**Background**

A packing plant fills cartons of up to 20 kg and stacks them by hand at the end of a roller line. The work strains backs, and the aisle is too narrow for a large robot cell. The plant needs a column palletizing robot arm with its own infeed conveyor. A steel fabricator with a machine shop will build 60 a year.

**Goals**

- Take cartons of 400 x 310 x 155 mm from the line and set them side by side without gaps.
- Put eight cartons in a layer on a pallet of 1,140 x 1,140 x 150 mm, up to 1,800 mm above the floor.
- Serve a pallet on either side, so that one can be changed while the other fills.
- Stack 5 cartons a minute over two shifts, each within 3 mm of its taught place.
- An emergency stop or a power cut must neither drop a carton nor let the arm sink.

**Constraints**

- The ceiling is 4.0 m high. The robot's base must fit in 900 x 900 mm and be anchored to concrete.
- The whole station, conveyor included, weighs at most 1,100 kg.
- The line delivers at a roller height of 600 mm, with cartons whose sideways position varies by up to 50 mm.
- The tool interface is ISO 9409-1-63-4-M6.
- The supply is 380 V three-phase, 5 kW, and air at 0.6 MPa.
- The hall is indoors, with cardboard dust.
- Material, bought parts and labour should stay under €35,000.
- There is no budget for dies, moulds or casting patterns. Two fitters assemble each machine.

# The design

## What the pallet and the carton demand

Eight cartons fill 1,110 x 930 mm. With the pallet centred 1,430 mm from the swing axis and 75 mm toward the conveyor, the farthest carton centre lies at √(430² + 1,740²) = 1,792 mm, in the layers that are turned round for bond, and the nearest at about 1,120 mm. I set the reach at 1,800 mm.

The first layer's top is 305 mm above the floor and the last may be at 1,800 mm, so the lift needs 1.5 m of travel, and a carton's height more to pass over its neighbours. I give it 2.04 m.

With a carton the controller allows 2 m/s, 3 m/s² sideways and 2 m/s² in lift. My estimated moving masses are 117 kg for carriage and fixed arm, 41 kg for the forearm, 13 kg for tube and gripper, and 20 kg for the carton: 191 kg. Stretched out, they tilt the column with about 1.6 kN m.

## Choices that shape the machine

| Question | Chosen | Rejected, and why |
|---|---|---|
| Reach | Elbow, 730 + 1,070 mm | A sliding arm of 1.8 m sticks out 0.68 m behind at the nearest carton |
| Lift | Ball screw | A torn toothed belt cuts the load off from the motor's brake |
| Balance | 84 kg counterweight | None: the drive needs 3.3 kN, above its rated 2.6 kN. Full: 107 kg more, which nearly uses up the mass limit |
| Column | Welded square tube | A casting needs a pattern, which is excluded |
| Grip | Suction from above | Side jaws need gaps between cartons |
| Locating cartons | Skewed rollers and a side guide | A pusher adds a cylinder, a valve and a stroke to each cycle |

## A column that stays straight

The tube is 250 x 250 x 6 mm in S355, with I = (250⁴ − 238⁴)/12 = 58 × 10⁶ mm⁴. The 1.6 kN m gives only 3.4 MPa. With the carriage at the top, the tube's lean lowers the cups by about 0.55 mm, so stiffness sets the size.

Two size 30 rails stand 170 mm apart, with blocks 230 mm apart in height. The tilt loads each block with about 1.6/0.23/2 = 3.5 kN. The rails lie against shoulders on welded pads. Pads, screw seats and foot are milled in one set-up after stress relief.

## Lifting 2 m without whirling

The 40 x 40 screw turns at 650/40 × 60 = 975 rpm. Its bearing centres are 2,553 mm apart. With a root diameter of 34.4 mm and both ends fixed, the catalogue formula allows 21.9 × 34.4 / 2,553² × 10⁷ = 1,156 rpm. A merely guided foot has a factor of 15.1 and allows about 800 rpm, which is too little. Each end therefore gets a clamped pair of 7206 bearings, and the foot cover stretches the cold screw by 0.1 mm.

Holding takes (191 − 84) × 9.81 = 1.05 kN and acceleration (191 + 84) × 2 = 0.55 kN. Screw and rotor, with about 0.021 kg m² at the screw, add 0.021 × 2 × (2π/0.04)² = 1.0 kN, which makes 2.6 kN. The 2 kW motor with its 3:1 gearbox gives 2.6 kN rated and 7 kN peak.

The counterweight is eleven laser-cut plates inside the tube. Two 8 mm ropes run over sheaves of 210 mm pitch diameter.

## Swing, elbow and wrist

| Axis | Needed | Rated / peak | Reduction | Speed |
|---|---|---|---|---|
| Swing | 205 kg m² × 3/1.8 = 340 N m | 560 / 1,680 N m | 33.62 × 83/19 = 147 | 120°/s |
| Elbow | 53 kg m² × 3/1.07 = 150 N m | 310 / 920 N m | 121 | 148°/s |
| Wrist | 0.6 kg m² × 12.6 rad/s² = 8 N m | 58 / 130 N m | 50 | 360°/s |

The inertias are estimates. The wrist figure is for half a turn in one second.

The swing motor stands inside the column's foot, which keeps the base small. Its gear pair sits ahead of the reducer, so its 0.2 mm of backlash shrinks to 0.2/83/33.62 × 1,800 = 0.13 mm at the cups. The reducer's own bearings are rated 4 kN m, against 1.6 kN m at rest. What a stop at peak torque adds, with the carriage at the top, must be calculated before release.

At the elbow, a plate, pin and ball bearing steady the hub from below. The forearm is a welded box of 4 mm sheet. It cranks upward, and a drop tube takes the gripper back down to the first layer.

## Holding 20 kg by its lid

Twenty cups with a 28 mm bore in their folds pull 20 × 616 mm² × 0.06 MPa = 739 N, and 678 N at the 55 kPa where the vacuum switch responds. Lifting and sideways acceleration at friction 0.5 need 20 × (9.81 + 2) + 20 × 3/0.5 = 356 N. A throttle in each stem limits the leak of an uncovered cup. The arm moves on only when vacuum switch and carton sensor agree.

## Bringing the carton to one corner

Ten feed rollers lie 4.6° askew. Over 870 mm they walk a carton 870 × tan 4.6° = 70 mm, more than the 50 mm asked for. Twelve chain-driven rollers then carry it to the end stop.

## Making 60 a year without dies

| Pieces | Material | Process |
|---|---|---|
| Column tube | S355 | Sawn, welded, stress relieved |
| Column plates, arm, forearm | S235 | Laser cut, bent or rolled, welded; seats machined afterwards |
| Gear housing, hubs | S355 | Turned |
| Centre gear, pinion | 42CrMo4 | Turned, hobbed |
| Sheaves, pins, hub cover | C45 | Turned |
| Screw supports, risers, gripper plates | 6061-T6 | Milled, anodised |
| Drop tube and its flanges | Stainless 304 | Sawn, turned, welded |
| Conveyor sides, sprocket guards, pallet stops | S235 | Laser cut, folded |
| Sliding shoes of counterweight and chain | Acetal | Milled |

The cost aim favours flat blanks and bought units: reducers, servo motors, rails, screw, cable chain, rollers and vacuum parts. Machining is kept for faces that locate something.

## Leads through four moving joints

Leads and air enter at the base, make a slack coil that shares the 300° of swing, and rise through the hollow reducer. A chain with 90 mm bend radius, ten times the 9 mm elbow power lead, follows the carriage. Conduits bridge elbow and wrist. The arm's leads part at a connector on the carriage, so the arm comes off without rewiring.

## Building it and reaching it later

The fitters build the base and swing drive first, then crane on the column. Counterweight, screw, carriage and ropes follow. The fixed arm is set square with shims and tilt screws, then reamed and dowelled. Forearm, wrist, gripper, leads and covers follow, and then the conveyor is placed. The pallet stops are anchored last, at places measured from the swing axis.

The bellows keep out cardboard dust and peel off for greasing. To change a rope, a parking screw goes through the tube just under the raised counterweight, which then rests on it.

## Check against the brief

The model doesn't yet have the fence with its gates and monitoring, or the buffered supply.

- **20 kg payload:** met by calculation. The cups hold at least 678/356 = 1.9 times the need, and all axes stay within rated load, which the lift just reaches while it speeds up. The cups' seal on cardboard is still to be tested.
- **Eight to a layer, 1,800 mm high:** met with the pallet pushed home against its stops. The cups work from 254 to 2,294 mm, and the farthest centre is at 1,792 mm. That is only 8 mm inside the reach, so a pallet set down by eye could put it out of reach. Each pallet place therefore has four floor stops: two toward the robot, which the pallet is pushed against, and one on either side with 3 mm of play. That play leaves the farthest centre at √(433² + 1,740²) = 1,793 mm. Nothing draws the pallet in, so whoever changes it must push it home. The gripper's plates are smaller than a carton, so neighbours need no gap. A carton flush with the pallet's far corner would need about 1,900 mm and is out of reach.
- **Either side:** met for reach, missed for changing one pallet while the other fills. About 85° of swing is needed, of 150° each way. The change needs a fence. Before release the station must get one that parts the two sides, with an interlocked gate to each, and safety-rated monitoring that keeps the arm out of a side whose gate is open. With both gates shut, the elbow swings at each pick up to 730 × sin 66° + 125 = 792 mm into the side that isn't being filled, so while that gate is open the controller bends it the other way. That takes nearly all the swing and, for two cartons of each layer, a change of elbow on the way, whose time is still to be tested. The fence's course and the monitored limits are still to be worked out, and whether it fits the aisle has to be measured.
- **5 a minute:** to be tested. The top layer takes an estimated 11 s of the 12 s allowed. For two shifts a day, the life of screw, rails, reducers and ropes isn't calculated yet.
- **Within 3 mm:** to be tested.
- **Emergency stop:** to be tested. The drives brake on the carton's own ramps, and the vacuum stays on.
- **Power cut:** missed for a carton at speed. The arm doesn't sink, as the lift brake holds 10 × 3 × 2π/0.04 = 4.7 kN against 1.05 kN, and the vacuum valve is open without current. But the elbow's spring brake can slow the cups with 10 × 121/53 × 1.07 = 24 m/s². The carton then needs 20 × 9.81 + 20 × 24/0.5 = 1.2 kN of suction, against 739 N. The wrist has no brake. Before release the robot must therefore get a buffered supply for drives, brakes and controller, to bring all axes to rest on the carton's ramps, which takes 2/3 = 0.67 s from 2 m/s on a straight path and longer on a curve, before the brakes close; how much energy it has to store, and how long the air holds the carton if the compressor stops too, are still to be worked out.
- **Ceiling:** met, 3.6 m of 4.0 m.
- **Base:** met, about 670 x 750 mm with its sockets, of 900 x 900 mm. Four M20 anchors hold it; their load in a stop has to be checked against the hall's concrete.
- **1,100 kg:** to be weighed. The budget is 870 kg, but the piece-by-piece estimate is 981 kg. Both include 10 kg of pallet stops, and neither includes the fence or the buffered supply. The estimate leaves 119 kg for these; whether they count is a question for the buyer.
- **Roller height:** met, 599 mm on adjustable feet.
- **Sideways position:** met for cartons within 50 mm of the side guide. Beyond 70 mm a carton misses the corner and isn't picked.
- **Tool interface:** met, four M6 threads on a 63 mm circle, with a 40 mm pilot and a 6 mm dowel.
- **Air:** not shown. The ejector is rated for 0.6 MPa, which is the whole supply. The loss in tube and valve must be determined, and if it's too great, a wider tube or an ejector for less pressure chosen.
- **Cardboard dust:** to be tested. Bellows cover rails and screw, and the ejector has a dust filter.
- **380 V, 5 kW:** to be tested. All motors at rated power together would draw more than 5.3 kW, so the controller mustn't let them.
- **€35,000:** not costed, nor are the two fitters' hours, and fence and buffered supply come on top. All this must be priced before release. Flat blanks, bought drives and the absence of dies serve it.
- **Weak spot:** the lift screw runs at 84% of its catalogue speed limit, so the fit of its foot matters. Its stretch is used up once it is 0.1/(2,553 × 11.5 × 10⁻⁶) = 3.4 K warmer than the column. Its running temperature, and what that does to speed limit and bearings, need a calculation before release.

design.py (build123d, millimetres) builds the pieces and their assembly, and ends with product, the parts list, where each made piece names the folder of its shop programs. Its other words: bodies: what moves as one, the first standing still; joins: how the copies of a body hold; joints: a tree, each at 0 in the pose drawn; stops: copies that meet at the end of a range; loops: pins that close a linkage; couples: gears, screws, belts and cables; cables: drawn only; order: each copy with the way it comes from, and how far; show: about six seconds of the product at work; stands: false if it is held, hung or bolted down; mounted: what a wall, door or bench holds; slings: cloth or cord fast to two bodies; yearly: how many are made in a year; spec: the ratings, loads, sizes and flows of such a product; drives: what moves each axis; tools: tool points with their payload. Part 1 of 6:

FILE: design.py
"""Single-column articulated carton palletizer with its infeed conveyor. The swing axis is z."""

import functools
import math

from build123d import *


# ---- Standards
PITCH = {3: 0.5, 4: 0.7, 5: 0.8, 6: 1, 8: 1.25, 10: 1.5, 12: 1.75, 16: 2, 20: 2.5}
CLEAR = {3: 3.4, 4: 4.5, 5: 5.5, 6: 6.6, 8: 9, 10: 11, 12: 13.5, 16: 17.5, 20: 22}
CAP_HEAD = {3: (5.5, 2.5), 4: (7, 3), 5: (8.5, 4), 6: (10, 5), 8: (13, 6), 10: (16, 8), 12: (18, 10), 16: (24, 14)}  # across, key
COUNTERBORE = {6: 11, 8: 15, 10: 18, 12: 20, 16: 25}
CLINCH = {5: (6.4, 8.7, 2), 6: (8.7, 11, 4)}  # hole, body, height
BUTTON_HEAD = {3: (5.7, 1.65, 2), 4: (7.6, 2.2, 2.5), 5: (9.5, 2.75, 3), 6: (10.5, 3.3, 4), 8: (14, 4.4, 5)}
HEXAGON = {3: (5.5, 2, 2.4), 6: (10, 4, 5.2), 8: (13, 5.3, 6.8), 10: (16, 6.4, 8.4), 16: (24, 10, 14.8), 20: (30, 12.5, 18)}  # flats, head, nut
COUNTERSUNK = 2.24  # ISO 10642 head, in diameters
KEYS = {14: (5, 5, 3), 20: (6, 6, 3.5), 22: (6, 6, 3.5), 25: (8, 7, 4)}  # DIN 6885: width, height, depth in the shaft
G_HALF, G_QUARTER, G_EIGHTH = (20.96, 1.814), (13.16, 1.337), (9.73, 0.907)  # ISO 228 pipe threads
SENSOR_THREAD, GLAND_THREAD, SMALL_GLAND_THREAD = (12, 1), (32, 1.5), (20, 1.5)
PLAY, PRESS, LEAD = 0.05, 0.04, 0.8  # running clearance, interference, lead-in chamfer
PLATE_STOCK = 25  # of plates and pads that are faced after welding
RING_PRESS, GROOVE = 0.01, 0.8  # k5 under a bearing; an O-ring's groove, in cords
UP, DOWN, FRONT, REAR, FAR, NEAR = (0, 0, 1), (0, 0, -1), (1, 0, 0), (-1, 0, 0), (0, 1, 0), (0, -1, 0)


def circle_of(diameter, count, first=0.0, centre=(0, 0)):
    turns = [math.radians(first + 360 * k / count) for k in range(count)]
    return [(centre[0] + diameter / 2 * math.cos(a), centre[1] + diameter / 2 * math.sin(a)) for a in turns]


def grid(xs, ys):
    return [(x, y) for x in xs for y in ys]


def both(value, about=0):
    return (about - value, about + value)


# ---- Axes
HEIGHT = 3600
ELBOW_X, FOREARM = 730, 1070
ELBOW_ANGLE, WRIST_ANGLE = 28, 28
SWING_RANGE, ELBOW_RANGE, WRIST_RANGE = 150, 135, 180
WRIST_MIDDLE = 180  # where the hose hangs shortest, so that it reaches both ends of the range
LIFT_DOWN, LIFT_UP = 1740, 430  # to the buffers; the limit switches trip 60 inside, and the controller stays 65 inside, where the free cups reach 50 below the top of the first layer

# ---- Servo motors
SERVO_FLANGE, SERVO_FLANGE_T, SERVO_PILOT, SERVO_SHAFT, SERVO_SHAFT_L = 130, 12, 110, 22, 58
SERVO_BOLTS, SERVO_RECESS = circle_of(145, 4, 45), 5 + 2 * GROOVE
SWING_MOTOR_L, LIFT_MOTOR_L, ELBOW_MOTOR_L = 215, 275, 198
SERVO_KEY_L, SERVO_KEY_Z = 40, -33
SMALL_FLANGE, SMALL_FLANGE_T, SMALL_PILOT, SMALL_SHAFT, SMALL_SHAFT_L, WRIST_MOTOR_L = 60, 7, 50, 14, 30, 101
SMALL_BOLTS, SMALL_KEY_L, SMALL_KEY_Z = circle_of(70, 4, 45), 20, -17

# ---- Industrial connectors of size 10B
CONNECTOR_FLANGE, CONNECTOR_BODY, CONNECTOR_WINDOW, CONNECTOR_SCREWS = (93, 43, 4), 73, (66, 36), grid(both(41.5), both(16))
CONNECTOR_TAIL, SOCKET_H, HOOD_H = 10, 28, 75

# ---- Base
FLOOR_L, FLOOR_W, FLOOR_T = 660, 750, 20
ANCHORS, JACKS = grid(both(265), both(210)), grid(both(250), both(310))
PEDESTAL_D, PEDESTAL_WALL, PEDESTAL_TOP, PEDESTAL_FLANGE_T, PEDESTAL_WINDOW = 273, 10, 124, 25, (130, 64, 12)
CONE_FOOT_R, CONE_TOP_R, CONE_TOP, CONE_T, CONE_BEND = 290, 262, 125, 4, 12
CONE_SLOPE = math.degrees(math.atan2(CONE_FOOT_R - CONE_TOP_R, CONE_TOP - FLOOR_T - 1))
INLET_Z, INLET_W, INLET_H, INLET_WALL, INLET_XS = 62, 252, 84, 3, (-296, -228)  # a box at the rear, wide enough for a hand
INLET_FRAME_T, INLET_WINDOW, SOCKET_PLATE_T, SOCKET_PLATE_SCREWS = 8, (216, 60), 4, grid(both(117), both(28))
INLET_YS = {"power": 55, "encoders": -22, "signals": -62, "air": -92}
SWITCH_REACH, SWITCH_TAIL, SWITCH_GAP = 27, 28, 2
PLUG_TAIL, LEAD_TAIL = 10, 6  # across a sensor's plug, and across the sleeve of a moulded lead
DOG_R, DOG_L, DOG_T, DOG_FLANK, DOG_FOOT = 212, 85, 32, 15, CONE_TOP + SWITCH_REACH + SWITCH_GAP  # its flanks lie flat on a crushed buffer
STOP_R, STOP_L, STOP_T, STOP_TOP, STOP_BUFFER_Z, STOP_SLOT = 200, 80, 30, 245, 200, (96, 31, 10.5)  # met 3 degrees past the range
BASE_EARTH = (-318, 195)
FLANGE_DRAINS, CONE_DRAINS = circle_of(236, 3), circle_of(300, 4, 45)  # they also take the screws that clamp the piece on the mill
SWING_BUFFER, LIFT_BUFFER = (80, 60, 12, 14), (35, 50, 8, 14)  # diameter, length, stud and its length; they take the full load at full speed

# ---- Swing drive
SWING_Z, SWING_H = 146, 90  # the reducer's output face, and its height
SWING_CARRIER_D, SWING_CASE_D, SWING_SPIGOT_D, SWING_FLANGE_T, SWING_FLANGE_TOP, SWING_SEAL_Z = 200, 293, 234, 24, 54, 64
CARRIER_BOLTS, CARRIER_SEAL, SWING_CASE_BOLTS = circle_of(150, 9), 175, circle_of(276, 16, 11.25)
SWING_REDUCTION, MODULE, GEAR_TEETH, PINION_TEETH, BACKLASH = 33.62, 2, 83, 19, 0.1
GEAR_Z, GEAR_T, GEAR_BORE, GEAR_BOLTS = 253, 20, 70, circle_of(86, 6)
PINION_L, PINION_FACE, PINION_HUB = 52, 21, 32
SWING_MOTOR_X = -MODULE * (GEAR_TEETH + PINION_TEETH) / 2
HOUSING_D, HOUSING_PLAY, HOUSING_CHAMBER, HOUSING_FLOOR = 296, 0.22, 252, 20
HOUSING_Z = SWING_Z + SWING_FLANGE_TOP
TABLE_L, TABLE_W, TABLE_T, TABLE_TOP, TABLE_TONGUE, RECESS = 410, 364, 24, 313, (-260, 45), 3
TABLE_BOLTS = [p for p in SWING_CASE_BOLTS if p[0] > -130]  # through turntable and housing into the reducer's case; none under the motor
HOUSING_H = TABLE_TOP - TABLE_T + RECESS - HOUSING_Z
CABLE_TUBE_D, CABLE_TUBE_BORE, CABLE_TUBE_TOP, CABLE_BUSH_BORE, SEAL_D, SEAL_T = 60, 54, 320, 48, 75, 8
SKIRT_R, SKIRT_T, SKIRT_FOOT = 272, 2, 112
LID_SCREWS = grid((-150, 0, 150), both(172))
TABLE_PLUGS, COLUMN_EARTH = grid((32,), both(85)), (10, 45)  # grease in and air out

# ---- Column
COLUMN_REAR, COLUMN_FRONT, COLUMN_HALF, PANEL_T, PANEL_LIP, PANEL_BEND = -200, 120, 160, 1.5, 20, 4.5
PANEL_FOOT, PANEL_TOP, DOOR_TOP = TABLE_TOP + SKIRT_T + 1, 3194, 870
CORE_REAR, CORE_HALF, CORE_CORNER, NOSE_X, NOSE_HALF = COLUMN_REAR + PANEL_T, COLUMN_HALF - PANEL_T, PANEL_BEND + 0.5, 176, 136
TUBE, TUBE_WALL, TUBE_CORNER, TUBE_X = 250, 6, 12, -50
TUBE_FACE = TUBE_X + TUBE / 2
PLATE_T, MID_Z, HEAD_Z, FOOT_WALL = 20, 600, 3170, 10
MID_FRONT, SHELF_Z, FOOT_SIDE_FRONT = 90, 550, 165  # the rails run down in front of the mid plate, to a shelf for the lower buffers
FOOT_TOP, SHELF_TOP, MID_TOP, HEAD_TOP = TABLE_TOP + PLATE_T, SHELF_Z + PLATE_T, MID_Z + PLATE_T, HEAD_Z + PLATE_T
FOOT_BOLTS = grid((-170, -100, 104), both(143)) + grid((150,), both(70))
FOOT_DOWELS = grid((-135,), both(143))
RIB_T, RIB_ZS = 10, (840, 900, 1780, 2480)
EYE_BOLTS = [(-115, -138), (-5, 140)]  # M16 threads in the head plate, to crane the column and the whole robot
PANEL_SCREW_XS, REAR_SCREW_YS = (-186, 90), both(130)
PANEL_SCREW_ZS = (TABLE_TOP + PLATE_T / 2, *RIB_ZS[:2], HEAD_TOP - 6)
BACK_SCREW_ZS = PANEL_SCREW_ZS + RIB_ZS[2:]  # of far and rear panel
KNOCKOUTS, KNOCKOUT_D = grid((-92, -11), (738, 1082)), 60
OUTLET, OUTLET_D = (14, 1860), 54
RAIL_Y, RAIL_Z, RAIL_L, RAIL_END, RAIL_PITCH = 85, 590, 2575, 65, 80
PAD_W, PAD_T, PAD_L, SHOULDER_W, SHOULDER_H = 35, 20, 1250, 5, 3  # two pads under each rail, which lies against their shoulder
RAIL_X = TUBE_FACE + PAD_T
RAIL_W, RAIL_H, BLOCK_H, BLOCK_W, BLOCK_L, BLOCK_BOLTS = 28, 26, 45, 60, 97, grid(both(20), both(20))  # size 30 profile rail
RAIL_HOLES, PAD_HOLES = [RAIL_END + RAIL_PITCH * k for k in range(32)], [RAIL_PITCH * (k - 7.5) for k in range(16)]
BELLOWS_REAR, BELLOWS_FRONT, PLEAT, FRAME_T, FRAME_SCREW_X = 122, 200, 18, 4, 188
HOOD_HALF, HOOD_T, HOOD_FOOT, CAP_T = 165.5, 2, 3178, 3
HOOD_TOP = HEIGHT - CAP_T
HOOD_LINE = [(COLUMN_FRONT, HOOD_TOP), (-220, HOOD_TOP), (-321, 3492), (-321, 3299), (-225, 3243), (-225, HOOD_FOOT)]
POSTS, POST_D = grid((-165, 100), both(147)), 16
CAP_REAR, CAP_FRONT = 80, 208
SENSOR_ARM, SENSOR_ARM_Z = (60, 270, 20, 8), 3446
SENSOR_ARM_SCREWS = grid((72, 108), (SENSOR_ARM_Z + SENSOR_ARM[3] / 2,))

# ---- Lift drive and counterweight
SCREW_X, SCREW_D, SCREW_LEAD, LIFT_REDUCTION = 128, 40, 40, 3
THRUST_BEARING, THRUST_Z, THRUST_SHIM = (30, 62, 16), HEAD_TOP + 6, 1  # 7206 B-2RS, a pair back to back at either end of the screw
LOCK_THREAD, LOCK_THREAD_L, SCREW_COLLAR = (30, 1.5), 12, 37  # for a KMK 6; the collar bears on the inner rings
SMALL_BEARING = (25, 52, 15)  # 6205-2RS C3
TURNING_SEAT, FLOATING_SEAT, FLOAT = SMALL_BEARING[1] - 0.02, SMALL_BEARING[1] + 0.02, 2.5  # N7 in steel; G7, with room to slide
SCREW_HEAD, SCREW_HEAD_Z, SCREW_HEAD_BOLTS = (96, 120, 68), HEAD_TOP + 2, grid(both(46), (14, 38))
FOOT_SUPPORT, FOOT_SUPPORT_Z, FOOT_SUPPORT_BOLTS = (78, 104, 40), 655, grid(both(40), both(10))
FOOT_PAD_T, FOOT_PAD_H, FOOT_PAD_STOCK = 16, 50, 20
FOOT_PAD_X = TUBE_FACE + FOOT_PAD_T
FOOT_COVER, FOOT_COVER_T, FOOT_COVER_GAP, FOOT_COVER_SCREWS = 72, 8, 0.3, grid(both(28), both(25))  # the outer rings stand proud of the support by the gap
GEARBOX_Z, GEARBOX_PILOT, GEARBOX_BOLTS, GEARBOX_AXIS, GEARBOX_REACH = SCREW_HEAD_Z + SCREW_HEAD[2], 70, circle_of(100, 4, 45), 135, 108
SCREW_KEY_Z, SCREW_KEY_L, SCREW_END = 3295, 50, 3328
NUT_D, NUT_L, NUT_FLANGE_D, NUT_FLATS, NUT_FLANGE_T, NUT_PORT_THREAD = 70, 120, 100, 75, 15, (8, 1)  # DIN 69051-5 form B
NUT_BOLTS = [p for turn in (*both(15, 90), *both(45, 90)) for p in circle_of(85, 2, turn)]  # its hole pattern 2, about the flange's long axis
NUT_HOUSING_HALF, NUT_HOUSING_H, NUT_HOUSING_REAR, NUT_HOUSING_BOLTS = 53, 60, 84, grid(both(25), both(15))
LIFT_BUFFERS, BLOCK_NIPPLE_X = grid((159,), both(70)), 34
LIMIT_Y, LIMIT_RISE, TAB, CAM, CAM_SCREWS = -129, 110, (22, 125, 10), (20, 20, 100), both(36)  # a cam trips each switch 60 before the buffers, and stays over it
ROPE_X, ROPE_Y, ROPE_D, ROPE_END_L, ROPE_END_THREAD = 160, 100, 8, 60, 19
ROPE_STUD, ROPE_STUD_HEX, ROPE_SET = 27, 8, 12  # right- and left-hand studs draw both ropes to one length without twisting them
SHEAVE_R, SHEAVE_X, SHEAVE_Z, SHEAVE_W = (ROPE_X - TUBE_X) / 2, (ROPE_X + TUBE_X) / 2, 3320, 24
ROPE_SEAT_R, GROOVE_FLARE, SHEAVE_RIM, SHEAVE_RECESS = 4.3, 22.5, SHEAVE_R + 6, SHEAVE_R - 12  # the groove is to DIN 15061
SHEAVE_POST_Y, SHEAVE_POST_T, SHEAVE_POST_W, PIN_D = 120, 15, 80, 20
KEEPER_D, KEEPER_L, KEEPER_R = 8, 50, SHEAVE_RIM + 6  # a pin over each sheave keeps a slack rope in its groove
WEIGHT_L, WEIGHT_W, WEIGHT_T, WEIGHT_COUNT, ROD_D, ROD_X, ROD_CLEAR = 170, 230, 25, 11, 20, 50, 25
WEIGHT_SHOE_W, WEIGHT_SHOE_T, ROD_SLIDE = 235, 12, 20.25  # the shoes run dry on the rods, and between the tube's walls
WEIGHT_STACK = [WEIGHT_T, WEIGHT_SHOE_T, *[WEIGHT_T] * (WEIGHT_COUNT - 2), WEIGHT_SHOE_T, WEIGHT_T]
WEIGHT_Z = MID_TOP + LIFT_BUFFER[1] + LIFT_UP
WEIGHT_TOP, TIE_ROD_L = WEIGHT_Z + sum(WEIGHT_STACK), sum(WEIGHT_STACK) + 41
BRIDGE_L, BRIDGE_W, BRIDGE_BOLTS = 216, 40, both(98)
PARKING_D, PARKING_L, PARKING_Y, PARKING_GAP = 16, 260, 45, 5  # for service a screw goes through both walls of the tube, just under the counterweight at its highest
PARKING_Z, PARKING_STOW = WEIGHT_Z + LIFT_DOWN - PARKING_GAP - PARKING_D / 2, (-115, 138)  # otherwise it stands in the head plate

# ---- Carriage and cable chain
CARRIAGE_Z, CARRIAGE_H, CARRIAGE_X, CARRIAGE_T, CARRIAGE_HALF = 2525, 330, 210, 20, 162
CARRIAGE_FOOT, CARRIAGE_TOP = both(CARRIAGE_H / 2, CARRIAGE_Z)
CARRIAGE_FACE = CARRIAGE_X + CARRIAGE_T
BLOCK_Z, RISER_H, RISER_T = 115, 100, CARRIAGE_X - RAIL_X - BLOCK_H
CHEEK_T, CHEEK_SCREW_ZS, WAY_H = 12, both(139) + both(93), 70
LUG_DOWELS, LUG_DOWEL, DOWEL_PILOT, SHIM_T, SHIM_XS, SHIM_W = grid((285,), both(160)), (12, 32), 8, 2, (270, 358), 44
LUG_T, LUG_NOSE, LUG_HALF, LUG_ZS, LUG_BOLTS = 20, 398, 185, (CARRIAGE_FOOT - SHIM_T, 2575), grid((335,), both(155))
COUPLER_AT, AIR_PORT_AT, CARRIAGE_EARTH = (-70, -8), (-103, 15), (45, -50)  # across and up the carriage plate
ARM_LEADS = (10, 9, 7, 7, 7, 7, 4)  # air; elbow power, encoder; wrist power, encoder; gripper signals; wrist home
CHAIN_FIXED_X, CHAIN_R, CHAIN_Y, CHAIN_W, CHAIN_H, CHAIN_SIDE, CHAIN_PIN, CHAIN_END_T = -35, 90, -216, 73, 36, 7, 10, 5
CHAIN_FIXED_LINKS, CHAIN_BEND_LINKS, CHAIN_MOVING_LINKS, CHAIN_BEND_Z = 6, 6, 20, 1470
CHAIN_TURN, CHAIN_BACK_PLAY = 180 / CHAIN_BEND_LINKS, 2  # degrees from link to link
CHAIN_PITCH = 2 * CHAIN_R * math.sin(math.radians(CHAIN_TURN / 2))
CHAIN_MOVING_X = CHAIN_FIXED_X + 2 * CHAIN_R
GUIDE_T, GUIDE_Z, GUIDE_H, GUIDE_LEG, GUIDE_OUT = 5, 1520, 300, 57, 103
BRACKET_T, BRACKET_X, BRACKET_Y, BRACKET_REAR, BRACKET_TOP = 5, 168, -262, 110, 2607

# ---- Fixed arm and elbow
ARM_HALF, ARM_WALL, ARM_SHOULDER, ARM_SLOPE_END, ARM_TOP, ARM_UNDER = 125, 10, 513, 685, 2587, 2492
ARM_IN = ARM_HALF - ARM_WALL
TIE_T, WINDOW_FRONT, WINDOW_TOP, DECK_T, DECK_GLAND_X = 12, 400, 2465, 6, 444
LOWER_TIE_Z, TIE_REAR = LUG_ZS[0] + LUG_T + SHIM_T, CARRIAGE_FACE + 10
TILT_SCREW, TILT_SCREWS = (10, 25), grid(both(128), (LOWER_TIE_Z + 8,))  # they push on the lower tie's rear edge, and set the elbow's axis upright
WEDGE_T, WEDGE_APEX, WEDGE_BEND = 8, ELBOW_X - 168, 12
WEDGE_REAR = WEDGE_APEX - ARM_IN
PAD_SIZE, PAD_ALONG, PAD_Z, PAD_SCREWS = (110, 90, 28), 80, 2441, grid(both(44), both(25))
PAD_STRUCK, PAD_LEDGE = 66, 6  # the screws lie on ledges beside the struck face, 22 under it
STEADY_T, STEADY_REAR, STEADY_HALF, STEADY_R, STEADY_BOLTS = 20, 478, 62, 45, [(500, -38), (500, 38), (530, 0)]
MASTER_R, MASTER_D = 55, 6  # a pin passes through steady plate into hub cover when the arm is stretched: the elbow's zero
ELBOW_Z, SEAT_T, SEAT_SPOT, ELBOW_REDUCTION = 2488, 20, 2, 121
SEAT_DRAINS = [*grid((-130,), both(90)), (106, 0)]  # they also take the screws that clamp it on the mill
ELBOW_CASE_D, ELBOW_SPIGOT_D, ELBOW_PILOT, ELBOW_FLANGE_TOP = 190, 160, 70, 48
ELBOW_CASE_BOLTS, ELBOW_HUB_BOLTS, HUB_DOWEL = circle_of(175, 16, 11.25), circle_of(100, 8, 22.5), (50, 0)
ADAPTER_H, ADAPTER_PLUGS = ARM_TOP - ELBOW_Z - ELBOW_FLANGE_TOP, grid((0,), both(72))

# ---- Forearm, measured along it from the elbow
ROOT_R, TIP_R, FOREARM_T, CRANK_R = 92.5, 75, 4, 150
TAPER = math.asin((ROOT_R - TIP_R) / FOREARM)
TAPER_ANGLE = math.degrees(TAPER)
ROOT_FOOT, ROOT_TOP, TIP_FOOT, TIP_TOP = 2384, 2487, 2550, 2623
CRANK_START, CRANK_TOP_END, CRANK_FOOT_END = 352, 596, 628
ARCH_GLAND, LOOP_GLAND, HOSE_GLAND, HOME_SWITCH = 232, 921, 965, 995
BULKHEAD_X, BULKHEAD_T = 196, 6  # behind the walls where they meet the elbow's pads
HATCH, HATCH_WINDOW, HATCH_SCREWS, TIP_HATCH_X = (170, 110, 2), (130, 76), grid(both(75), both(45)), 800  # two hand holes on top, for the wiring
HUB_D, HUB_BORE, HUB_H, HUB_WEB, COVER_D, COVER_T, COVER_SCREWS = 160, 126, 105, 20, 150, 8, circle_of(136, 6)

# ---- Wrist and drop tube
WRIST_Z, WRIST_REDUCTION, WRIST_HUB_D, WRIST_HUB_H, WRIST_PILOT = 2524, 50, 126, 75, 90
WRIST_SEAT, WRIST_MOTOR_Z, WRIST_OUTPUT_D = TIP_FOOT - 1, 2640, 63
WRIST_CASE_BOLTS, WRIST_OUTPUT_BOLTS = circle_of(109, 8, 22.5), circle_of(50, 8, 22.5)
DROP_D, DROP_WALL, DROP_FLANGE_D, DROP_FLANGE_T, DROP_FLANGE_Z, WRIST_FLANGE_H = 70, 2.5, 125, 10, 2498, 26
DROP_BOLTS = circle_of(104, 6, 30)
TOOL_D, TOOL_H, TOOL_PILOT, TOOL_BOLTS, TOOL_DOWEL = 80, 22, 40, circle_of(63, 4, 45), (31.5, 0)  # ISO 9409-1-63-4-M6
HOSE_BRACKET_Z, HOSE_BRACKET_T, HOSE_AT = 2149, 4, (90, -82)

# ---- Gripper
GRIP_L, GRIP_W, GRIP_Z, BODY_T, GASKET_T, GRIP_LID_T = 320, 260, 1992, 16, 2, 8
GRIP_TOP = GRIP_Z + BODY_T + GRIP_LID_T
CUP_XS, CUP_YS, CUP_D, CUP_L = (-136, -68, 0, 68, 136), (-99, -33, 33, 99), 40, 63
CUP_HEAD, CUP_CREST, CUP_ROOT, CUP_WALL = 18, 38, 31, 1.5  # the folds draw up by 15
THROTTLE, CARTON_SENSOR = (1.5, 2), (102, 75)  # a throttle's bore and length
CUP_NIPPLE, CUP_BARB, CUP_NECK, CHANNEL_W, CHANNEL_DEPTH = 10, 13.6, 9.8, 16, 7  # the cup's neck snaps in behind the barb
REBATE_W, REBATE_DEPTH, PORT_D, EJECTOR_FOOT = 26, 0.7 * GASKET_T, 14, 13  # the foam is squeezed 30%, and every screw passes outside it
GRIP_SCREWS = grid((-102, -34, 34, 102), both(118)) + grid(both(102), both(40))
EJECTOR_X, EJECTOR_AXIS, EJECTOR_SCREWS, BLOW_PORT, SWITCH_PORT = -119, 29, (-82, 28), (136, -66), (-68, 66)
BOX_L, BOX_W, BOX_H, BOX_T, BOX_AT, BOX_FOOT_H, BOX_FEET = 150, 65, 89, 1.5, (35, -82), 19, both(60)
BOX_Z = GRIP_TOP + BOX_FOOT_H
BOX_SPACERS, VALVE_X, VALVE_SCREWS = ((-64, 75), (66, 22)), 22, ((-24, -12), (24, -12))
BOARD, BOARD_T, BOARD_AT, BOARD_HOLES, BOARD_STAND = (72, 48), 1.6, (-22, 52), grid(both(32), both(20)), 6
BOARD_ROWS = 8, -12
BOARD_SOCKETS = {"signals": (18, BOARD_ROWS[0]), "vacuum valve": (-11, BOARD_ROWS[0]), "blow-off valve": (1, BOARD_ROWS[0]), "vacuum switch": (-22, BOARD_ROWS[0]), "carton sensor": (13, BOARD_ROWS[1])}

# ---- Conveyor
BED_START, BED_END, BED_NEAR, BED_FAR, BED_Z, BED_H, BED_T, BED_FLANGE = 1010, 2900, -620, 90, 475, 131, 3, 30
BED_MID, BED_W, BED_TOP = (BED_NEAR + BED_FAR) / 2, BED_FAR - BED_NEAR, BED_Z + BED_H
ROLLER_D, ROLLER_Z, SPROCKET_HUB, TOOTH_W, CHAIN_IN, GUARD_W = 50, 574, 33, 7, 52, 66
PICK_PITCH, FEED_PITCH = 6 * 12.7, 87  # whole 08B links in the pick zone, so that both runs of its chain mesh
PICK_XS, FEED_XS, ENTRY_X = [1051 + PICK_PITCH * k for k in range(12)], [1970 + FEED_PITCH * k for k in range(10)], 2859
ROLLER_XS = [*PICK_XS, *FEED_XS, ENTRY_X]
FAR_STEP_X, FAR_STEP_Z = 1920, ROLLER_Z + 12  # along the pick zone the far side is lower than the rollers
VEE_PITCH, VEE_FLANK, VEE_LAND, VEE_DEPTH, BELT_RIB, BELT_BACK = 2.34, 20, 0.4, 2.2, 1.8, 1.5  # ISO 9982 PJ
BELT_HEAD, BELT_PULLEY = (43, 9), (45, 7)  # diameter and grooves
ROLLER_BELT_RIBS, MOTOR_BELT_RIBS, DRIVEN_ROLLER = 2, 3, 5
ROLLER_LANE, MOTOR_LANE, PULLEY_LANE = -0.5, 3, 2  # where the belts run, in grooves from the middle of head and pulley
SKEW = math.asin((ROLLER_BELT_RIBS + 1) * VEE_PITCH / FEED_PITCH)  # feed rollers walk a carton to the side guide; each head is three grooves on from the last, so every belt runs square
AXLE_BRACKET_T, AXLE_BRACKET_FOOT, AXLE_BRACKET_LEG, AXLE_BRACKET_ZS, AXLE_REACH = 4, 30, 39, (-22, 15), 24  # from its bend, and from the rollers' axes
AXLE_BRACKET_SCREWS, ACCESS_D = grid((20,), (-14, 7)), 22
LEG, LEG_WALL, LEG_XS, LEG_FOOT, LEG_NUT_T, LEG_TIE_Z = 40, 2, (1310, 2760), 88, 20, 185
LEG_PLATE, LEG_PLATE_Z, LEG_SCREWS = (64, 117, 5), 437, grid(both(17), (492, 545))
BED_TIES, BED_TIE, BED_TIE_Z = (1950, 2867), (56, 20), 516
HANGER_XS, HANGER_W, HANGER_H, HANGER_WINDOW, HANGER_BAR_X, HANGER_BAR_Z = (1554, 2382), 276, 213, (150, 105), 108, 296
HANGER_WINDOW_Z, WINDOW_HOLES = -22 - HANGER_WINDOW[1] / 2, grid(both(HANGER_WINDOW[0] / 2), both(HANGER_WINDOW[1] / 2))  # one at each cut corner
HANGER_BAR, HANGER_SCREWS, MOTOR_BED_T, MOTOR_BED_BOLT_Y = (30, 40), both(60), 8, BED_W / 2 - 48
TENSION_SLOT, TENSION_DROP, TENSION_TAB, TENSION_STUD, STUD_DEPTH = 21, 4, 36, 70, 9  # four studs draw each motor down
MOTOR_BED_Z = HANGER_BAR_Z + HANGER_BAR[1] / 2
GEARMOTOR_AXIS, GEARMOTOR_SETBACK, GEARMOTOR_FEET = 80, 28, grid(both(72), (20, 110))
GEARMOTOR_Z = MOTOR_BED_Z + MOTOR_BED_T + GEARMOTOR_AXIS
GEARMOTOR_KEY_L, GEARMOTOR_KEY_Z = 25, -23
CHAIN_OUTSIDE, SHOE_R, SHOE_T, SHOE_END, SHOE_SCREWS = SPROCKET_HUB / 2 + 12, 40, 20, 98, (62, 86)
TROUGH_T, TROUGH_WALL, TROUGH_NOTCH, TROUGH_ENDS = 2, GUARD_W + 1, 48, (BED_START + 2, BED_END - 4)
SPROCKET_GUARD, SPROCKET_GUARD_IN, SPROCKET_GUARD_SCREWS = (104, 31, 146), 38, grid(both(30), (CHAIN_IN,))
GUIDE_POST_XS, GUIDE_POST, GUIDE_POST_Z, GUIDE_POST_SCREWS = (1161, PICK_XS[7], FEED_XS[2] + 9, FEED_XS[7] + 9), (45, 188, 5), 497, (510, 545)  # the last two stand over an axle bracket's screws
GUIDE_POST_SLOT, GUIDE_POST_SLOT_Z = (36, 16), ROLLER_Z - 2  # clears the screws of an axle or its bracket
SIDE_GUIDE_Z, SIDE_GUIDE_H, SIDE_GUIDE_T, SIDE_GUIDE_RAIL, BEAD_D, BEAD_PITCH, BEAD_REACH = 617, 65, 18, 10, 18, 24, 24
END_STOP_X, END_STOP_T, END_STOP_Z, END_STOP_TOP, END_STOP_SCREW_X, END_STOP_SCREW_ZS = 995, 5, 615, 715, 1025, (500, 540)
GUARD_SCREW_XS = [1110 + 440 * k for k in range(5)]
PHOTOCELL_X, ROD_POST_X, ROD_CLAMP_X, ROD_POST_Z, ROD_POST_H, JUNCTION_X = 1050, 1200, 1245, 520, 219, 1780
BED_EARTH = (JUNCTION_X + 110, 545)

# ---- The work
PALLET, PALLET_H, PALLET_AT, CARTON = 1140, 150, (75, -1430), (400, 310, 155)
PALLET_STOP, PALLET_STOP_AT, PALLET_STOP_PLAY = (120, 80, 100, 8), 500, 3  # length, foot, height, thickness; they stand near the pallet's corners, clear of a truck's forks
LAYERS = [  # the middle of each carton, and its turn
    [(-295, -1710, 0), (106, -1710, 0), (490, -1665, 90), (540, -1130, 90), (-295, -1398, 0), (106, -1398, 0), (-295, -1086, 0), (106, -1086, 0)],
    [(-316, -1665, 90), (41, -1710, 0), (443, -1712, 0), (480, -1400, 0), (515, -1088, 0), (-316, -1135, 90), (41, -1398, 0), (41, -1086, 0)],
    [(-252, -1675, 0), (150, -1655, 0), (507, -1485, 90), (540, -1083, 90), (-252, -1363, 0), (150, -1343, 0), (-252, -1051, 0), (150, -1031, 0)],
    [(500, -1460, 90), (470, -1103, 0), (65, -1130, 90)],
]


# ---- Features that many pieces share
ON_XY = (Align.CENTER, Align.CENTER, Align.MIN)


def at(point, way=UP, x=None):
    """A place whose z points that way."""
    return Plane(origin=point, x_dir=x or (FAR if abs(way[0]) > 0.99 else Vector(*FRONT) - Vector(*way) * way[0]), z_dir=way).location


def on_top(points, z):
    return [at((*p, z)) for p in points]


def below(points, z):
    return [at((*p, z), DOWN) for p in points]


def within(frame, places):
    return [frame * place for place in places]


def raised(places, z):
    return [place * Pos(0, 0, z) for place in places]


def moved(points, x=0, y=0):
    return [(p[0] + x, p[1] + y) for p in points]


def half_section(*points):
    """Radius and height of each corner, ready to revolve."""
    return Plane.XZ * Face(Wire.make_polygon([(r, z, 0) for r, z in points]))


def stepped(*steps, play=0.0):
    """The half section of solid steps (diameter, from, to); play makes it the room that they turn in."""
    with BuildSketch(Plane.XZ) as section:
        for d, z0, z1 in steps:
            with Locations((0, z0 - play)):
                Rectangle(d / 2 + play, z1 - z0 + 2 * play, align=Align.MIN)
    return section.sketch


def rounded(*corners):
    """An outline through (x, y) or (x, y, radius)."""
    with BuildSketch() as shape:
        points = [c[:2] for c in corners]
        area = sum(a[0] * b[1] - a[1] * b[0] for a, b in zip(points, points[1:] + points[:1]))
        Polygon(*(points if area > 0 else points[::-1]), align=None)
        for x, y, *radius in corners:
            if radius:
                fillet(shape.vertices().sort_by_distance((x, y, 0))[0], radius[0])
    return shape.sketch


def mirrored(*corners):
    """An outline from its half at +y."""
    return rounded(*corners, *[(c[0], -c[1], *c[2:]) for c in corners[::-1] if c[1]])


def folded(points, t, r):
    """The section of a bent sheet that lies left of a line through these points; r is the inside radius."""
    ways = [(Vector(*b) - Vector(*a)).normalized() for a, b in zip(points, points[1:])]
    right, left = [], []
    for p, a, b in zip(points, ways[:1] + ways, ways + ways[-1:]):
        q = Vector(*p) + Vector(0, 0, 1).cross(a + b) * (t / (1 + a.dot(b)))
        turn = a.cross(b).Z
        radii = [(), ()] if abs(turn) < 1e-6 else [(r + t,), (r,)] if turn > 0 else [(r,), (r + t,)]
        right.append((*p, *radii[0]))
        left.append((q.X, q.Y, *radii[1]))
    return rounded(*right, *left[::-1])


def hull(r0, r1, length):
    """Two circles along x, joined by their tangents."""
    s = (r0 - r1) / length
    c = math.sqrt(1 - s * s)
    a, b = (r0 * s, r0 * c), (length + r1 * s, r1 * c)
    with BuildSketch() as shape:
        with BuildLine():
            ThreePointArc(a, (-r0, 0), (a[0], -a[1]))
            Line((a[0], -a[1]), (b[0], -b[1]))
            ThreePointArc((b[0], -b[1]), (length + r1, 0), b)
            Line(b, a)
        make_face()
    return shape.sketch


def band(radius, t, arc):
    """The section of a rolled strip, outside radius given, lying evenly about +x."""
    c, s = math.cos(math.radians(arc / 2)), math.sin(math.radians(arc / 2))
    with BuildSketch() as shape:
        with BuildLine():
            for r in (radius, radius - t):
                ThreePointArc((r * c, -r * s), (r, 0), (r * c, r * s))
            for side in (-s, s):
                Line((radius * c, radius * side), ((radius - t) * c, (radius - t) * side))
        make_face()
    return shape.sketch


def gear_outline(teeth):
    """Involute teeth of 20 degrees, one of them on +x."""
    pitch_r = MODULE * teeth / 2
    base, tip, root = pitch_r * math.cos(math.radians(20)), pitch_r + MODULE, pitch_r - 1.25 * MODULE

    def point(r, side, middle):
        lean = math.acos(min(base / r, 1))
        half = (math.pi * MODULE / 2 - BACKLASH) / (2 * pitch_r) + math.tan(math.radians(20)) - math.radians(20) - math.tan(lean) + lean
        return Vector(r * math.cos(middle + side * half), r * math.sin(middle + side * half))

    low, edges, step = max(base, root), [], 2 * math.pi / teeth
    for middle in (step * k for k in range(teeth)):
        for side in (-1, 1):
            edges.append(Edge.make_three_point_arc(*(point(r, side, middle) for r in (low, (low + tip) / 2, tip))))
            if low > root:
                edges.append(Edge.make_line(point(root, side, middle), point(low, side, middle)))
        edges.append(Edge.make_line(point(tip, -1, middle), point(tip, 1, middle)))
        edges.append(Edge.make_line(point(root, 1, middle), point(root, -1, middle + step)))
    return Face(Wire(edges))


class Drilled(BasePartObject):
    """A hole down from the surface, with a counterbore (diameter, depth), a countersink or the drill's point."""

    def __init__(self, d, depth, counterbore=None, countersink=None, point=False):
        mouth = [(d / 2, 0)]
        if counterbore:
            mouth = [(counterbore[0] / 2, 0), (counterbore[0] / 2, -counterbore[1]), (d / 2, -counterbore[1])]
        if countersink:
            mouth = [(countersink / 2, 0), (d / 2, (d - countersink) / 2)]
        super().__init__(Solid.revolve(half_section((0, 0), *mouth, (d / 2, -depth), (0, -depth - 0.3 * d * point)), 360, Axis.Z), mode=Mode.SUBTRACT)


class Tapped(BasePartObject):
    """A blind thread, with its core hole two pitches deeper."""

    def __init__(self, d, depth):
        core, floor = (d - PITCH[d]) / 2, -depth - 2 * PITCH[d]
        section = half_section((0, 0), (d / 2, 0), (d / 2, -depth), (core, -depth), (core, floor), (0, floor - 0.6 * core))
        super().__init__(Solid.revolve(section, 360, Axis.Z), mode=Mode.SUBTRACT)


def holes(points, d):
    """Through holes along z in the piece that is being built."""
    with Locations(*points):
        Hole(d / 2)


def cap_holes(places, size, depth):
    """Clearance holes, counterbored so that a cap screw's head lies 1 below the surface."""
    with Locations(*places):
        Drilled(CLEAR[size], depth, counterbore=(COUNTERBORE[size], size + 1))


def tapped(places, size, depth):
    with Locations(*places):
        Tapped(size, depth)


def drilled(places, d, depth, **mouth):
    with Locations(*places):
        Drilled(d, depth, **mouth)


def slab(x, y, z, mode=Mode.ADD):
    """A block between these limits."""
    with Locations((x[0], y[0], z[0])):
        Box(x[1] - x[0], y[1] - y[0], z[1] - z[0], align=Align.MIN, mode=mode)


def peg(place, d, length, mode=Mode.ADD):
    with Locations(place):
        Cylinder(d / 2, length, align=ON_XY, mode=mode)


def hexagon(flats, z0, z1, mode=Mode.ADD):
    extrude(Face(Wire.make_polygon([(*p, z0) for p in circle_of(flats / math.cos(math.pi / 6), 6)])), z1 - z0, dir=UP, mode=mode)


def keyway_top(shaft):
    _, height, depth = KEYS[shaft]
    return shaft / 2 - depth + height + 0.3


def keyway(shaft, z):
    """Cuts the hub's keyway, toward +x."""
    slab((0, keyway_top(shaft)), both(KEYS[shaft][0] / 2), z, Mode.SUBTRACT)


def key_place(shaft, z):
    return at((shaft / 2 - KEYS[shaft][2], 0, z), FRONT, UP)


def key_seat(shaft, z, length, tight=0):
    extrude(Face(key_place(shaft, z) * slot_wire(length, KEYS[shaft][0] - tight)), 10, dir=FRONT, mode=Mode.SUBTRACT)


def slot_wire(length, width):
    with BuildSketch() as shape:
        SlotOverall(length, width)
    return shape.face().outer_wire()


# ================= Standard parts
@functools.cache
def make_screw(standard, d, length):
    tip = min(0.6, 0.12 * d)
    shank = [(0, -length), (d / 2 - tip, -length), (d / 2, tip - length)]
    with BuildPart() as screw:
        if standard == "ISO4762":
            head, key = CAP_HEAD[d]
            revolve(half_section(*shank, (d / 2, 0), (head / 2, 0), (head / 2, 0.9 * d), (head / 2 - 0.09 * d, d), (0, d)), Axis.Z)
            hexagon(key, 0.45 * d, d, Mode.SUBTRACT)
        elif standard == "ISO7380":
            head, high, key = BUTTON_HEAD[d]
            revolve(half_section(*shank, (d / 2, 0), (head / 2, 0), (head / 2, 0.15 * high), (0.4 * head, 0.62 * high), (0.22 * head, high), (0, high)), Axis.Z)
            hexagon(key, 0.4 * high, high, Mode.SUBTRACT)
        elif standard == "ISO10642":
            revolve(half_section(*shank, (d / 2, d * (1 - COUNTERSUNK) / 2), (d * COUNTERSUNK / 2, 0), (0, 0)), Axis.Z)
            hexagon(BUTTON_HEAD[d][2], -0.44 * d, 0, Mode.SUBTRACT)
        else:
            revolve(half_section(*shank, (d / 2, 0), (0, 0)), Axis.Z)
            hexagon(HEXAGON[d][0], 0, HEXAGON[d][1])
    return screw.part


def make_nut(d):
    with BuildPart() as nut:
        hexagon(HEXAGON[d][0], 0, HEXAGON[d][2])
        Hole(d / 2)
    return nut.part


def make_stop_nut(d, high):
    """ISO 7040, with its nylon insert."""
    with BuildPart() as nut:
        hexagon(HEXAGON[d][0], 0, HEXAGON[d][2])
        Cylinder(0.45 * HEXAGON[d][0], high, align=ON_XY)
        Hole(d / 2)
    return nut.part


def make_ring(bore, outside, t):
    with BuildPart() as ring:
        Cylinder(outside / 2, t, align=ON_XY)
        Hole(bore / 2)
    return ring.part


def make_thin_nut(thread, flats):
    with BuildPart() as nut:
        hexagon(flats, 0, 4)
        Hole(thread[0] / 2)
    return nut.part


def make_grease_nipple():
    """DIN 71412 B; its head leans toward +x."""
    with BuildPart() as nipple:
        peg(at((0, 0, 0), DOWN), 6, 5)
        hexagon(9, 0, 8)
        peg(at((0, 0, 5), (1, 0, 1)), 5, 7)
        with Locations(at((0, 0, 5), (1, 0, 1)) * Pos(0, 0, 8)):
            Sphere(3.25)
    return nipple.part


def make_nut_nipple():
    """DIN 71412 A."""
    with BuildPart() as nipple:
        revolve(stepped((NUT_PORT_THREAD[0], -5.5, 0), (5, 3, 7)), Axis.Z)
        hexagon(9, 0, 3)
        with Locations((0, 0, 7.5)):
            Sphere(3.25)
    return nipple.part


def make_clinch_nut(d):
    shank, body, high = CLINCH[d]
    with BuildPart() as nut:
        revolve(stepped((shank, -0.9, 0), (body, 0, high)), Axis.Z)
        Hole(d / 2)
    return nut.part


def make_grease_plug():
    with BuildPart() as plug:
        peg(at((0, 0, 0), DOWN), G_EIGHTH[0], 8)
        hexagon(5, -5, 0, Mode.SUBTRACT)
    return plug.part


def make_earth_lug():
    """Its wire leaves toward +x."""
    with BuildPart() as lug:
        extrude(hull(6, 2.5, 10), 1, dir=UP)
        peg(at((9, 0, 3), FRONT), 5.6, 9)
        Hole(3.2)
    return lug.part


def make_dowel(d, length):
    with BuildPart() as dowel:
        Cylinder(d / 2, length, align=ON_XY)
        chamfer(dowel.edges().filter_by(GeomType.CIRCLE), d / 10)
    return dowel.part


def make_stud(d, length):
    with BuildPart() as stud:
        peg(at((0, 0, 0), DOWN), d, length)
    return stud.part


def make_set_screw(d, length):
    with BuildPart() as screw:
        revolve(half_section((0, -length), (0.3 * d, -length), (d / 2, 0.2 * d - length), (d / 2, 0), (0, 0)), Axis.Z)
        hexagon(d / 2, -length / 2, 0, Mode.SUBTRACT)
    return screw.part


def make_key(shaft, length):
    with BuildPart() as key:
        with BuildSketch():
            SlotOverall(length, KEYS[shaft][0])
        extrude(amount=KEYS[shaft][1])
    return key.part


def make_o_ring(bore, cord):
    with BuildPart() as ring:
        Torus((bore + cord) / 2, cord / 2)
    return ring.part


def race(bore, outside, width):
    land = bore + 0.32 * (outside - bore)
    return (land, 0, width), (land + 2, 0.4 * width, 0.6 * width)


def make_inner_ring(bore, outside, width):
    with BuildPart() as ring:
        revolve(stepped(*race(bore, outside, width)), Axis.Z)
        Hole(bore / 2)
    return ring.part


def make_outer_ring(bore, outside, width):
    with BuildPart() as ring:
        Cylinder(outside / 2, width, align=ON_XY)
        chamfer(ring.edges().filter_by(GeomType.CIRCLE), 0.3)
        revolve(stepped(*race(bore, outside, width), play=0.03), Axis.Z, mode=Mode.SUBTRACT)
    return ring.part


def make_lock_nut():
    with BuildPart() as nut:  # KMK 6
        revolve(half_section((15, 0), (19, 0), (22.5, 2), (22.5, 9), (15, 9)), Axis.Z)
        with PolarLocations(22.5, 4):
            Box(4, 5, 20, mode=Mode.SUBTRACT)
    return nut.part


def make_shaft_seal():
    lip, rim = CABLE_TUBE_D / 2, SEAL_D / 2
    with BuildPart() as seal:
        revolve(half_section((rim, 0), (rim, SEAL_T), (lip + 1, SEAL_T), (lip, 2), (lip + 2.5, 1), (lip + 2.5, 6), (rim - 2, 6), (rim - 2, 0)), Axis.Z)
    return seal.part


def make_buffer(d, length, stud, stud_length):
    with BuildPart() as buffer:
        Cylinder(d / 2, length, align=ON_XY)
        fillet(buffer.edges().sort_by(Axis.Z)[-1], 4)
        peg(at((0, 0, 0), DOWN), stud, stud_length)
    return buffer.part


def make_barrel_sensor(tail):
    """Its lock nut stands on z = 0."""
    with BuildPart() as sensor:
        revolve(stepped((SENSOR_THREAD[0], -SWITCH_TAIL + 8, SWITCH_REACH), (tail, -SWITCH_TAIL, -SWITCH_TAIL + 8)), Axis.Z)
        hexagon(17, 0, 4)
    return sensor.part


def make_gland():
    with BuildPart() as gland:
        revolve(stepped((GLAND_THREAD[0], -9, 0), (36, 6, 16), (39, 16, 24), (35, 24, 40)), Axis.Z)
        hexagon(36, 0, 6)
        Hole(13.8)
    return gland.part


def make_round_socket(thread):
    d = thread[0]
    with BuildPart() as socket:
        revolve(stepped((d, -12, 0), (d + 6, 0, 4), (d + 2, 4, 24)), Axis.Z)
        drilled([at((0, 0, 24))], d - 4, 14)
        slab((d / 2 - 4, d / 2 - 1), both(1.5), (9, 24))  # coding key
    return socket.part


def make_connector(mated):
    """A bulkhead housing with its insert, and with the hood that is latched to it."""
    length, width, t = CONNECTOR_FLANGE
    with BuildPart() as connector:
        for size, low, high in (((length, width), 0, t), ((CONNECTOR_BODY, width), t, HOOD_H if mated else SOCKET_H), ([side - 2 for side in CONNECTOR_WINDOW], -CONNECTOR_TAIL, 0)):
            with BuildSketch(Plane.XY.offset(low)):
                RectangleRounded(*size, 4)
            extrude(amount=high - low)
        holes(CONNECTOR_SCREWS, CLEAR[4])
        if not mated:
            slab(both(CONNECTOR_BODY / 2 - 5), both(width / 2 - 5), (SOCKET_H - 12, SOCKET_H), Mode.SUBTRACT)
    return connector.part


def make_air_inlet():
    with BuildPart() as inlet:
        revolve(stepped((SMALL_GLAND_THREAD[0], -18, 0), (21, 6, 22)), Axis.Z)
        hexagon(24, 0, 6)
        Hole(ARM_LEADS[0] / 2)
    return inlet.part

def make_grommet(hole, wall):
    with BuildPart() as grommet:
        revolve(stepped((hole + 6, -1.5, 0), (hole, 0, wall), (hole + 6, wall, wall + 1.5)), Axis.Z)
        Hole(hole / 2 - 2)
    return grommet.part


def make_cable_bush():
    with BuildPart() as bush:
        revolve(stepped((CABLE_TUBE_BORE + 2 * PRESS, -18, 0), (CABLE_TUBE_D - 1, 0, 3)), Axis.Z)
        Hole(CABLE_BUSH_BORE / 2)
        fillet(bush.faces().sort_by(Axis.Z)[-1].inner_wires()[0].edges(), 3)
    return bush.part


def make_bolt_cap():
    with BuildPart() as cap:
        with BuildSketch(Plane.XZ):
            Ellipse(23, 52)
            Rectangle(23, 52, align=Align.MIN, mode=Mode.INTERSECT)
        revolve(axis=Axis.Z)
        peg(Pos(), CAP_HEAD[16][0] - 2 * PRESS, 22, Mode.SUBTRACT)
    return cap.part


# ================= Servo motors and their plugs: the flange's face is z = 0, the sockets look toward -x
def servo_sockets(length):
    """Power, then encoder: the seat of each plug."""
    return at((-74, -15, length - 92), REAR, DOWN), at((-62, 15, length - 16), REAR, DOWN)


def servo_rotor_steps(length):
    return (SERVO_SHAFT, -SERVO_SHAFT_L, -8), (25, -8, 24), (64, 24, length - 62), (20, length - 62, length - 22), (44, length - 22, length - 18)


@functools.cache
def make_servo(length):
    with BuildPart() as motor:
        with BuildSketch():
            Rectangle(SERVO_FLANGE, SERVO_FLANGE)
            chamfer(vertices(), 13)
        extrude(amount=SERVO_FLANGE_T)
        holes(SERVO_BOLTS, CLEAR[8])
        for size, top in ((124, length - 58), (116, length - 33)):
            with BuildSketch(Plane.XY.offset(SERVO_FLANGE_T)):
                Rectangle(size, size)
                chamfer(vertices(), 32)
            extrude(amount=top - SERVO_FLANGE_T)
        revolve(stepped((SERVO_PILOT - PLAY, -5, 0), (84, length - 33, length)), Axis.Z)
        for seat, d in zip(servo_sockets(length), (23, 17)):
            peg(seat * Pos(0, 0, -26), d + 3, 26)
            peg(seat, d, 8)
        revolve(stepped(*servo_rotor_steps(length), play=PLAY), Axis.Z, mode=Mode.SUBTRACT)
        revolve(stepped((104, 18, 34), (104, length - 74, length - 60), (74, length - 28, length - 5)), Axis.Z, mode=Mode.SUBTRACT)  # end windings, encoder
    return motor.part


@functools.cache
def make_servo_rotor(length):
    with BuildPart() as rotor:
        revolve(stepped(*servo_rotor_steps(length)), Axis.Z)
        key_seat(SERVO_SHAFT, SERVO_KEY_Z, SERVO_KEY_L)
        drilled(below([(0, 0)], -SERVO_SHAFT_L), 6, 18)
    return rotor.part


def make_plug(thread, reach):
    """An angled servo plug; its lead leaves toward +x."""
    with BuildPart() as plug:
        Cylinder(thread / 2 + 2, 26, align=ON_XY)
        fillet(plug.edges().sort_by(Axis.Z)[-1], 5)
        peg(at((0, 0, 17), FRONT), thread - 5, reach)
        drilled([at((0, 0, 0), DOWN)], thread, 8.5)
    return plug.part


SMALL_ROTOR = (SMALL_SHAFT, -SMALL_SHAFT_L, -4), (15, -4, 14), (30, 14, 66), (10, 66, 88), (26, 88, 91)
SMALL_SOCKET, SMALL_PLUG = ((-40, -29), both(11), (22, 50)), ((-68, -31), both(17), (16, 56))  # one socket for power and encoder
SMALL_PLUG_NECK = at((-50, 0, 42), (-0.54, 0, 0.84)) * Pos(0, 0, 32)  # where the conduit enters


def make_wrist_motor():
    with BuildPart() as motor:
        with BuildSketch():
            RectangleRounded(SMALL_FLANGE, SMALL_FLANGE, 3)
        extrude(amount=WRIST_MOTOR_L)
        with Locations(*on_top(moved(circle_of(80, 4, 45)), SMALL_FLANGE_T)):
            Box(22, 22, WRIST_MOTOR_L, align=ON_XY, rotation=(0, 0, 45), mode=Mode.SUBTRACT)
        holes(SMALL_BOLTS, CLEAR[5])
        peg(at((0, 0, 0), DOWN), SMALL_PILOT - PLAY, 3)
        slab(*SMALL_SOCKET)
        slab((-38, -29), both(10), (80, 98))
        revolve(stepped(*SMALL_ROTOR, (46, 84, 96), play=PLAY), Axis.Z, mode=Mode.SUBTRACT)
    return motor.part


def make_wrist_plug():
    with BuildPart() as plug:
        slab(*SMALL_PLUG)
        fillet(plug.edges().filter_by(Axis.Y), 4)
        peg(SMALL_PLUG_NECK * Pos(0, 0, -30), 32, 30)
        slab(SMALL_SOCKET[0], both(SMALL_SOCKET[1][1] - PRESS), SMALL_SOCKET[2], Mode.SUBTRACT)  # its seal grips the socket
    return plug.part


def make_wrist_rotor():
    with BuildPart() as rotor:
        revolve(stepped(*SMALL_ROTOR), Axis.Z)
        key_seat(SMALL_SHAFT, SMALL_KEY_Z, SMALL_KEY_L)
    return rotor.part


# ================= Reducers, each with its main bearings inside; the output face is z = 0
SWING_CARRIER = (SWING_CARRIER_D - PLAY, 0, 26), (184, 26, 62), (SWING_CARRIER_D - PLAY, 62, SWING_H)
SWING_SLEEVE = (80, 14, SWING_H + 5), (100, 36, 52), (100, SWING_H + 5, GEAR_Z - SWING_Z), (GEAR_BORE - PLAY, SWING_H + 5, GEAR_Z - SWING_Z + 6)


def seal_groove(spigot, z):
    return half_section((spigot / 2 - 2.4, z - 2), (spigot / 2 + 1, z - 2), (spigot / 2 + 1, z + 2), (spigot / 2 - 2.4, z + 2))


def make_swing_reducer_case():
    under = SWING_FLANGE_TOP - SWING_FLANGE_T
    with BuildPart() as case:
        revolve(stepped((262, 5, under), (SWING_CASE_D, under, SWING_FLANGE_TOP), (SWING_SPIGOT_D - PLAY, SWING_FLANGE_TOP, SWING_H - 4)), Axis.Z)
        revolve(stepped(*SWING_CARRIER, play=PLAY), Axis.Z, mode=Mode.SUBTRACT)
        revolve(seal_groove(SWING_SPIGOT_D, SWING_SEAL_Z), Axis.Z, mode=Mode.SUBTRACT)
        drilled(on_top(SWING_CASE_BOLTS, SWING_FLANGE_TOP), 10, SWING_FLANGE_T)
    return case.part


def make_swing_reducer_carrier():
    r = CARRIER_SEAL / 2 - 0.5
    with BuildPart() as carrier:
        revolve(stepped(*SWING_CARRIER), Axis.Z)
        revolve(stepped(*SWING_SLEEVE, (70, 0, 14), play=PLAY), Axis.Z, mode=Mode.SUBTRACT)
        revolve(half_section((r, 0), (r + 4, 0), (r + 4, 3 * GROOVE), (r, 3 * GROOVE)), Axis.Z, mode=Mode.SUBTRACT)
        cap_holes(on_top(CARRIER_BOLTS, SWING_H), 12, SWING_H)
    return carrier.part


def make_swing_reducer_input():
    with BuildPart() as sleeve:
        revolve(stepped(*SWING_SLEEVE), Axis.Z)
        Hole(CABLE_TUBE_D / 2 + 1)
        drilled(on_top(GEAR_BOLTS, GEAR_Z - SWING_Z), 6, 12)
    return sleeve.part


ELBOW_OUTPUT = (135, 0, 18), (120, 18, 48), (135, 48, 68)
ELBOW_INPUT = (24, 14, 36), (44, 22, 30), (38, 36, 90)


def make_elbow_reducer_case():
    with BuildPart() as case:
        revolve(stepped((ELBOW_SPIGOT_D - PLAY, 4, 70), (ELBOW_CASE_D, 4 + SEAT_T, ELBOW_FLANGE_TOP)), Axis.Z)
        revolve(stepped(*ELBOW_OUTPUT, (135, 68, 70), play=PLAY), Axis.Z, mode=Mode.SUBTRACT)
        revolve(seal_groove(ELBOW_SPIGOT_D, 58), Axis.Z, mode=Mode.SUBTRACT)
        holes(ELBOW_CASE_BOLTS, CLEAR[8])
    return case.part


def make_elbow_reducer_output():
    with BuildPart() as output:
        revolve(stepped(*ELBOW_OUTPUT), Axis.Z)
        revolve(stepped(*ELBOW_INPUT, play=PLAY), Axis.Z, mode=Mode.SUBTRACT)
        drilled(below([(0, 0)], 0), ELBOW_PILOT, 5)
        drilled(below(ELBOW_HUB_BOLTS, 0), 10, 20)
        drilled(below([HUB_DOWEL], 0), 8, 12)
    return output.part


def make_elbow_reducer_input():
    with BuildPart() as gear:
        revolve(stepped(*ELBOW_INPUT), Axis.Z)
        drilled([at((0, 0, 90))], SERVO_SHAFT + 0.02, 51)
        keyway(SERVO_SHAFT, (39, 90))
    return gear.part


WRIST_OUTPUT = (WRIST_OUTPUT_D - PLAY, 0, 14), (76, 14, 26), (50, 26, 50)
WRIST_INPUT = (16, 50.5, 72), (40, 72, 80), (28, 80, 110)
WRIST_TOP = WRIST_MOTOR_Z - WRIST_Z


def make_wrist_reducer_case():
    seat = WRIST_SEAT - WRIST_Z
    with BuildPart() as case:
        revolve(stepped((WRIST_PILOT - PLAY, 6, 35), (118, seat - 7, seat), (88, 35, WRIST_TOP)), Axis.Z)
        revolve(stepped(*WRIST_OUTPUT, *WRIST_INPUT, (32, 90, WRIST_TOP), play=PLAY), Axis.Z, mode=Mode.SUBTRACT)
        drilled([at((0, 0, WRIST_TOP))], SMALL_PILOT, 4)
        holes(WRIST_CASE_BOLTS, CLEAR[5])
        drilled(on_top(SMALL_BOLTS, WRIST_TOP), 5, 13)
    return case.part


def make_wrist_reducer_output():
    with BuildPart() as output:
        revolve(stepped(*WRIST_OUTPUT), Axis.Z)
        drilled(below(WRIST_OUTPUT_BOLTS, 0), 6, 14)
    return output.part


def make_wrist_reducer_input():
    with BuildPart() as sun:
        revolve(stepped(*WRIST_INPUT), Axis.Z)
        drilled([at((0, 0, 110))], SMALL_SHAFT + 0.02, 26)
        keyway(SMALL_SHAFT, (84, 110))
    return sun.part


GEARBOX_OUTPUT = (50, -2, 90), (66, 20, 40), (30, 90, 160)
GEARBOX_INPUT = (24, -92, -60), (40, -60, -9), (54, -40, -28)  # along the motor's axis, from its flange
GEARBOX_MOTOR = at((-GEARBOX_REACH, 0, GEARBOX_AXIS), REAR, DOWN)


def make_lift_gearbox_case():
    with BuildPart() as case:
        with BuildSketch():
            RectangleRounded(90, 90, 6)
        extrude(amount=12)
        holes(GEARBOX_BOLTS, CLEAR[6])
        revolve(stepped((GEARBOX_PILOT - PLAY, -4, 0), (84, 12, 180)), Axis.Z)
        peg(GEARBOX_MOTOR * Pos(0, 0, -GEARBOX_REACH), 56, GEARBOX_REACH)
        peg(GEARBOX_MOTOR * Pos(0, 0, -48), 100, 48)
        slab((-GEARBOX_REACH, 18 - GEARBOX_REACH), both(SERVO_FLANGE / 2), both(SERVO_FLANGE / 2, GEARBOX_AXIS))
        revolve(stepped(*GEARBOX_OUTPUT, (50, -4, 0), play=PLAY), Axis.Z, mode=Mode.SUBTRACT)
        for d, z0, z1 in (*GEARBOX_INPUT, (44, -9, 0)):
            peg(GEARBOX_MOTOR * Pos(0, 0, z0 - PLAY), d + 2 * PLAY, z1 - z0 + 2 * PLAY, Mode.SUBTRACT)
        peg(GEARBOX_MOTOR * Pos(0, 0, -GEARBOX_REACH), 24, 20, Mode.SUBTRACT)
        drilled([GEARBOX_MOTOR], SERVO_PILOT, 6)
        drilled([GEARBOX_MOTOR * Pos(*p) for p in SERVO_BOLTS], 8, 18)
    return case.part
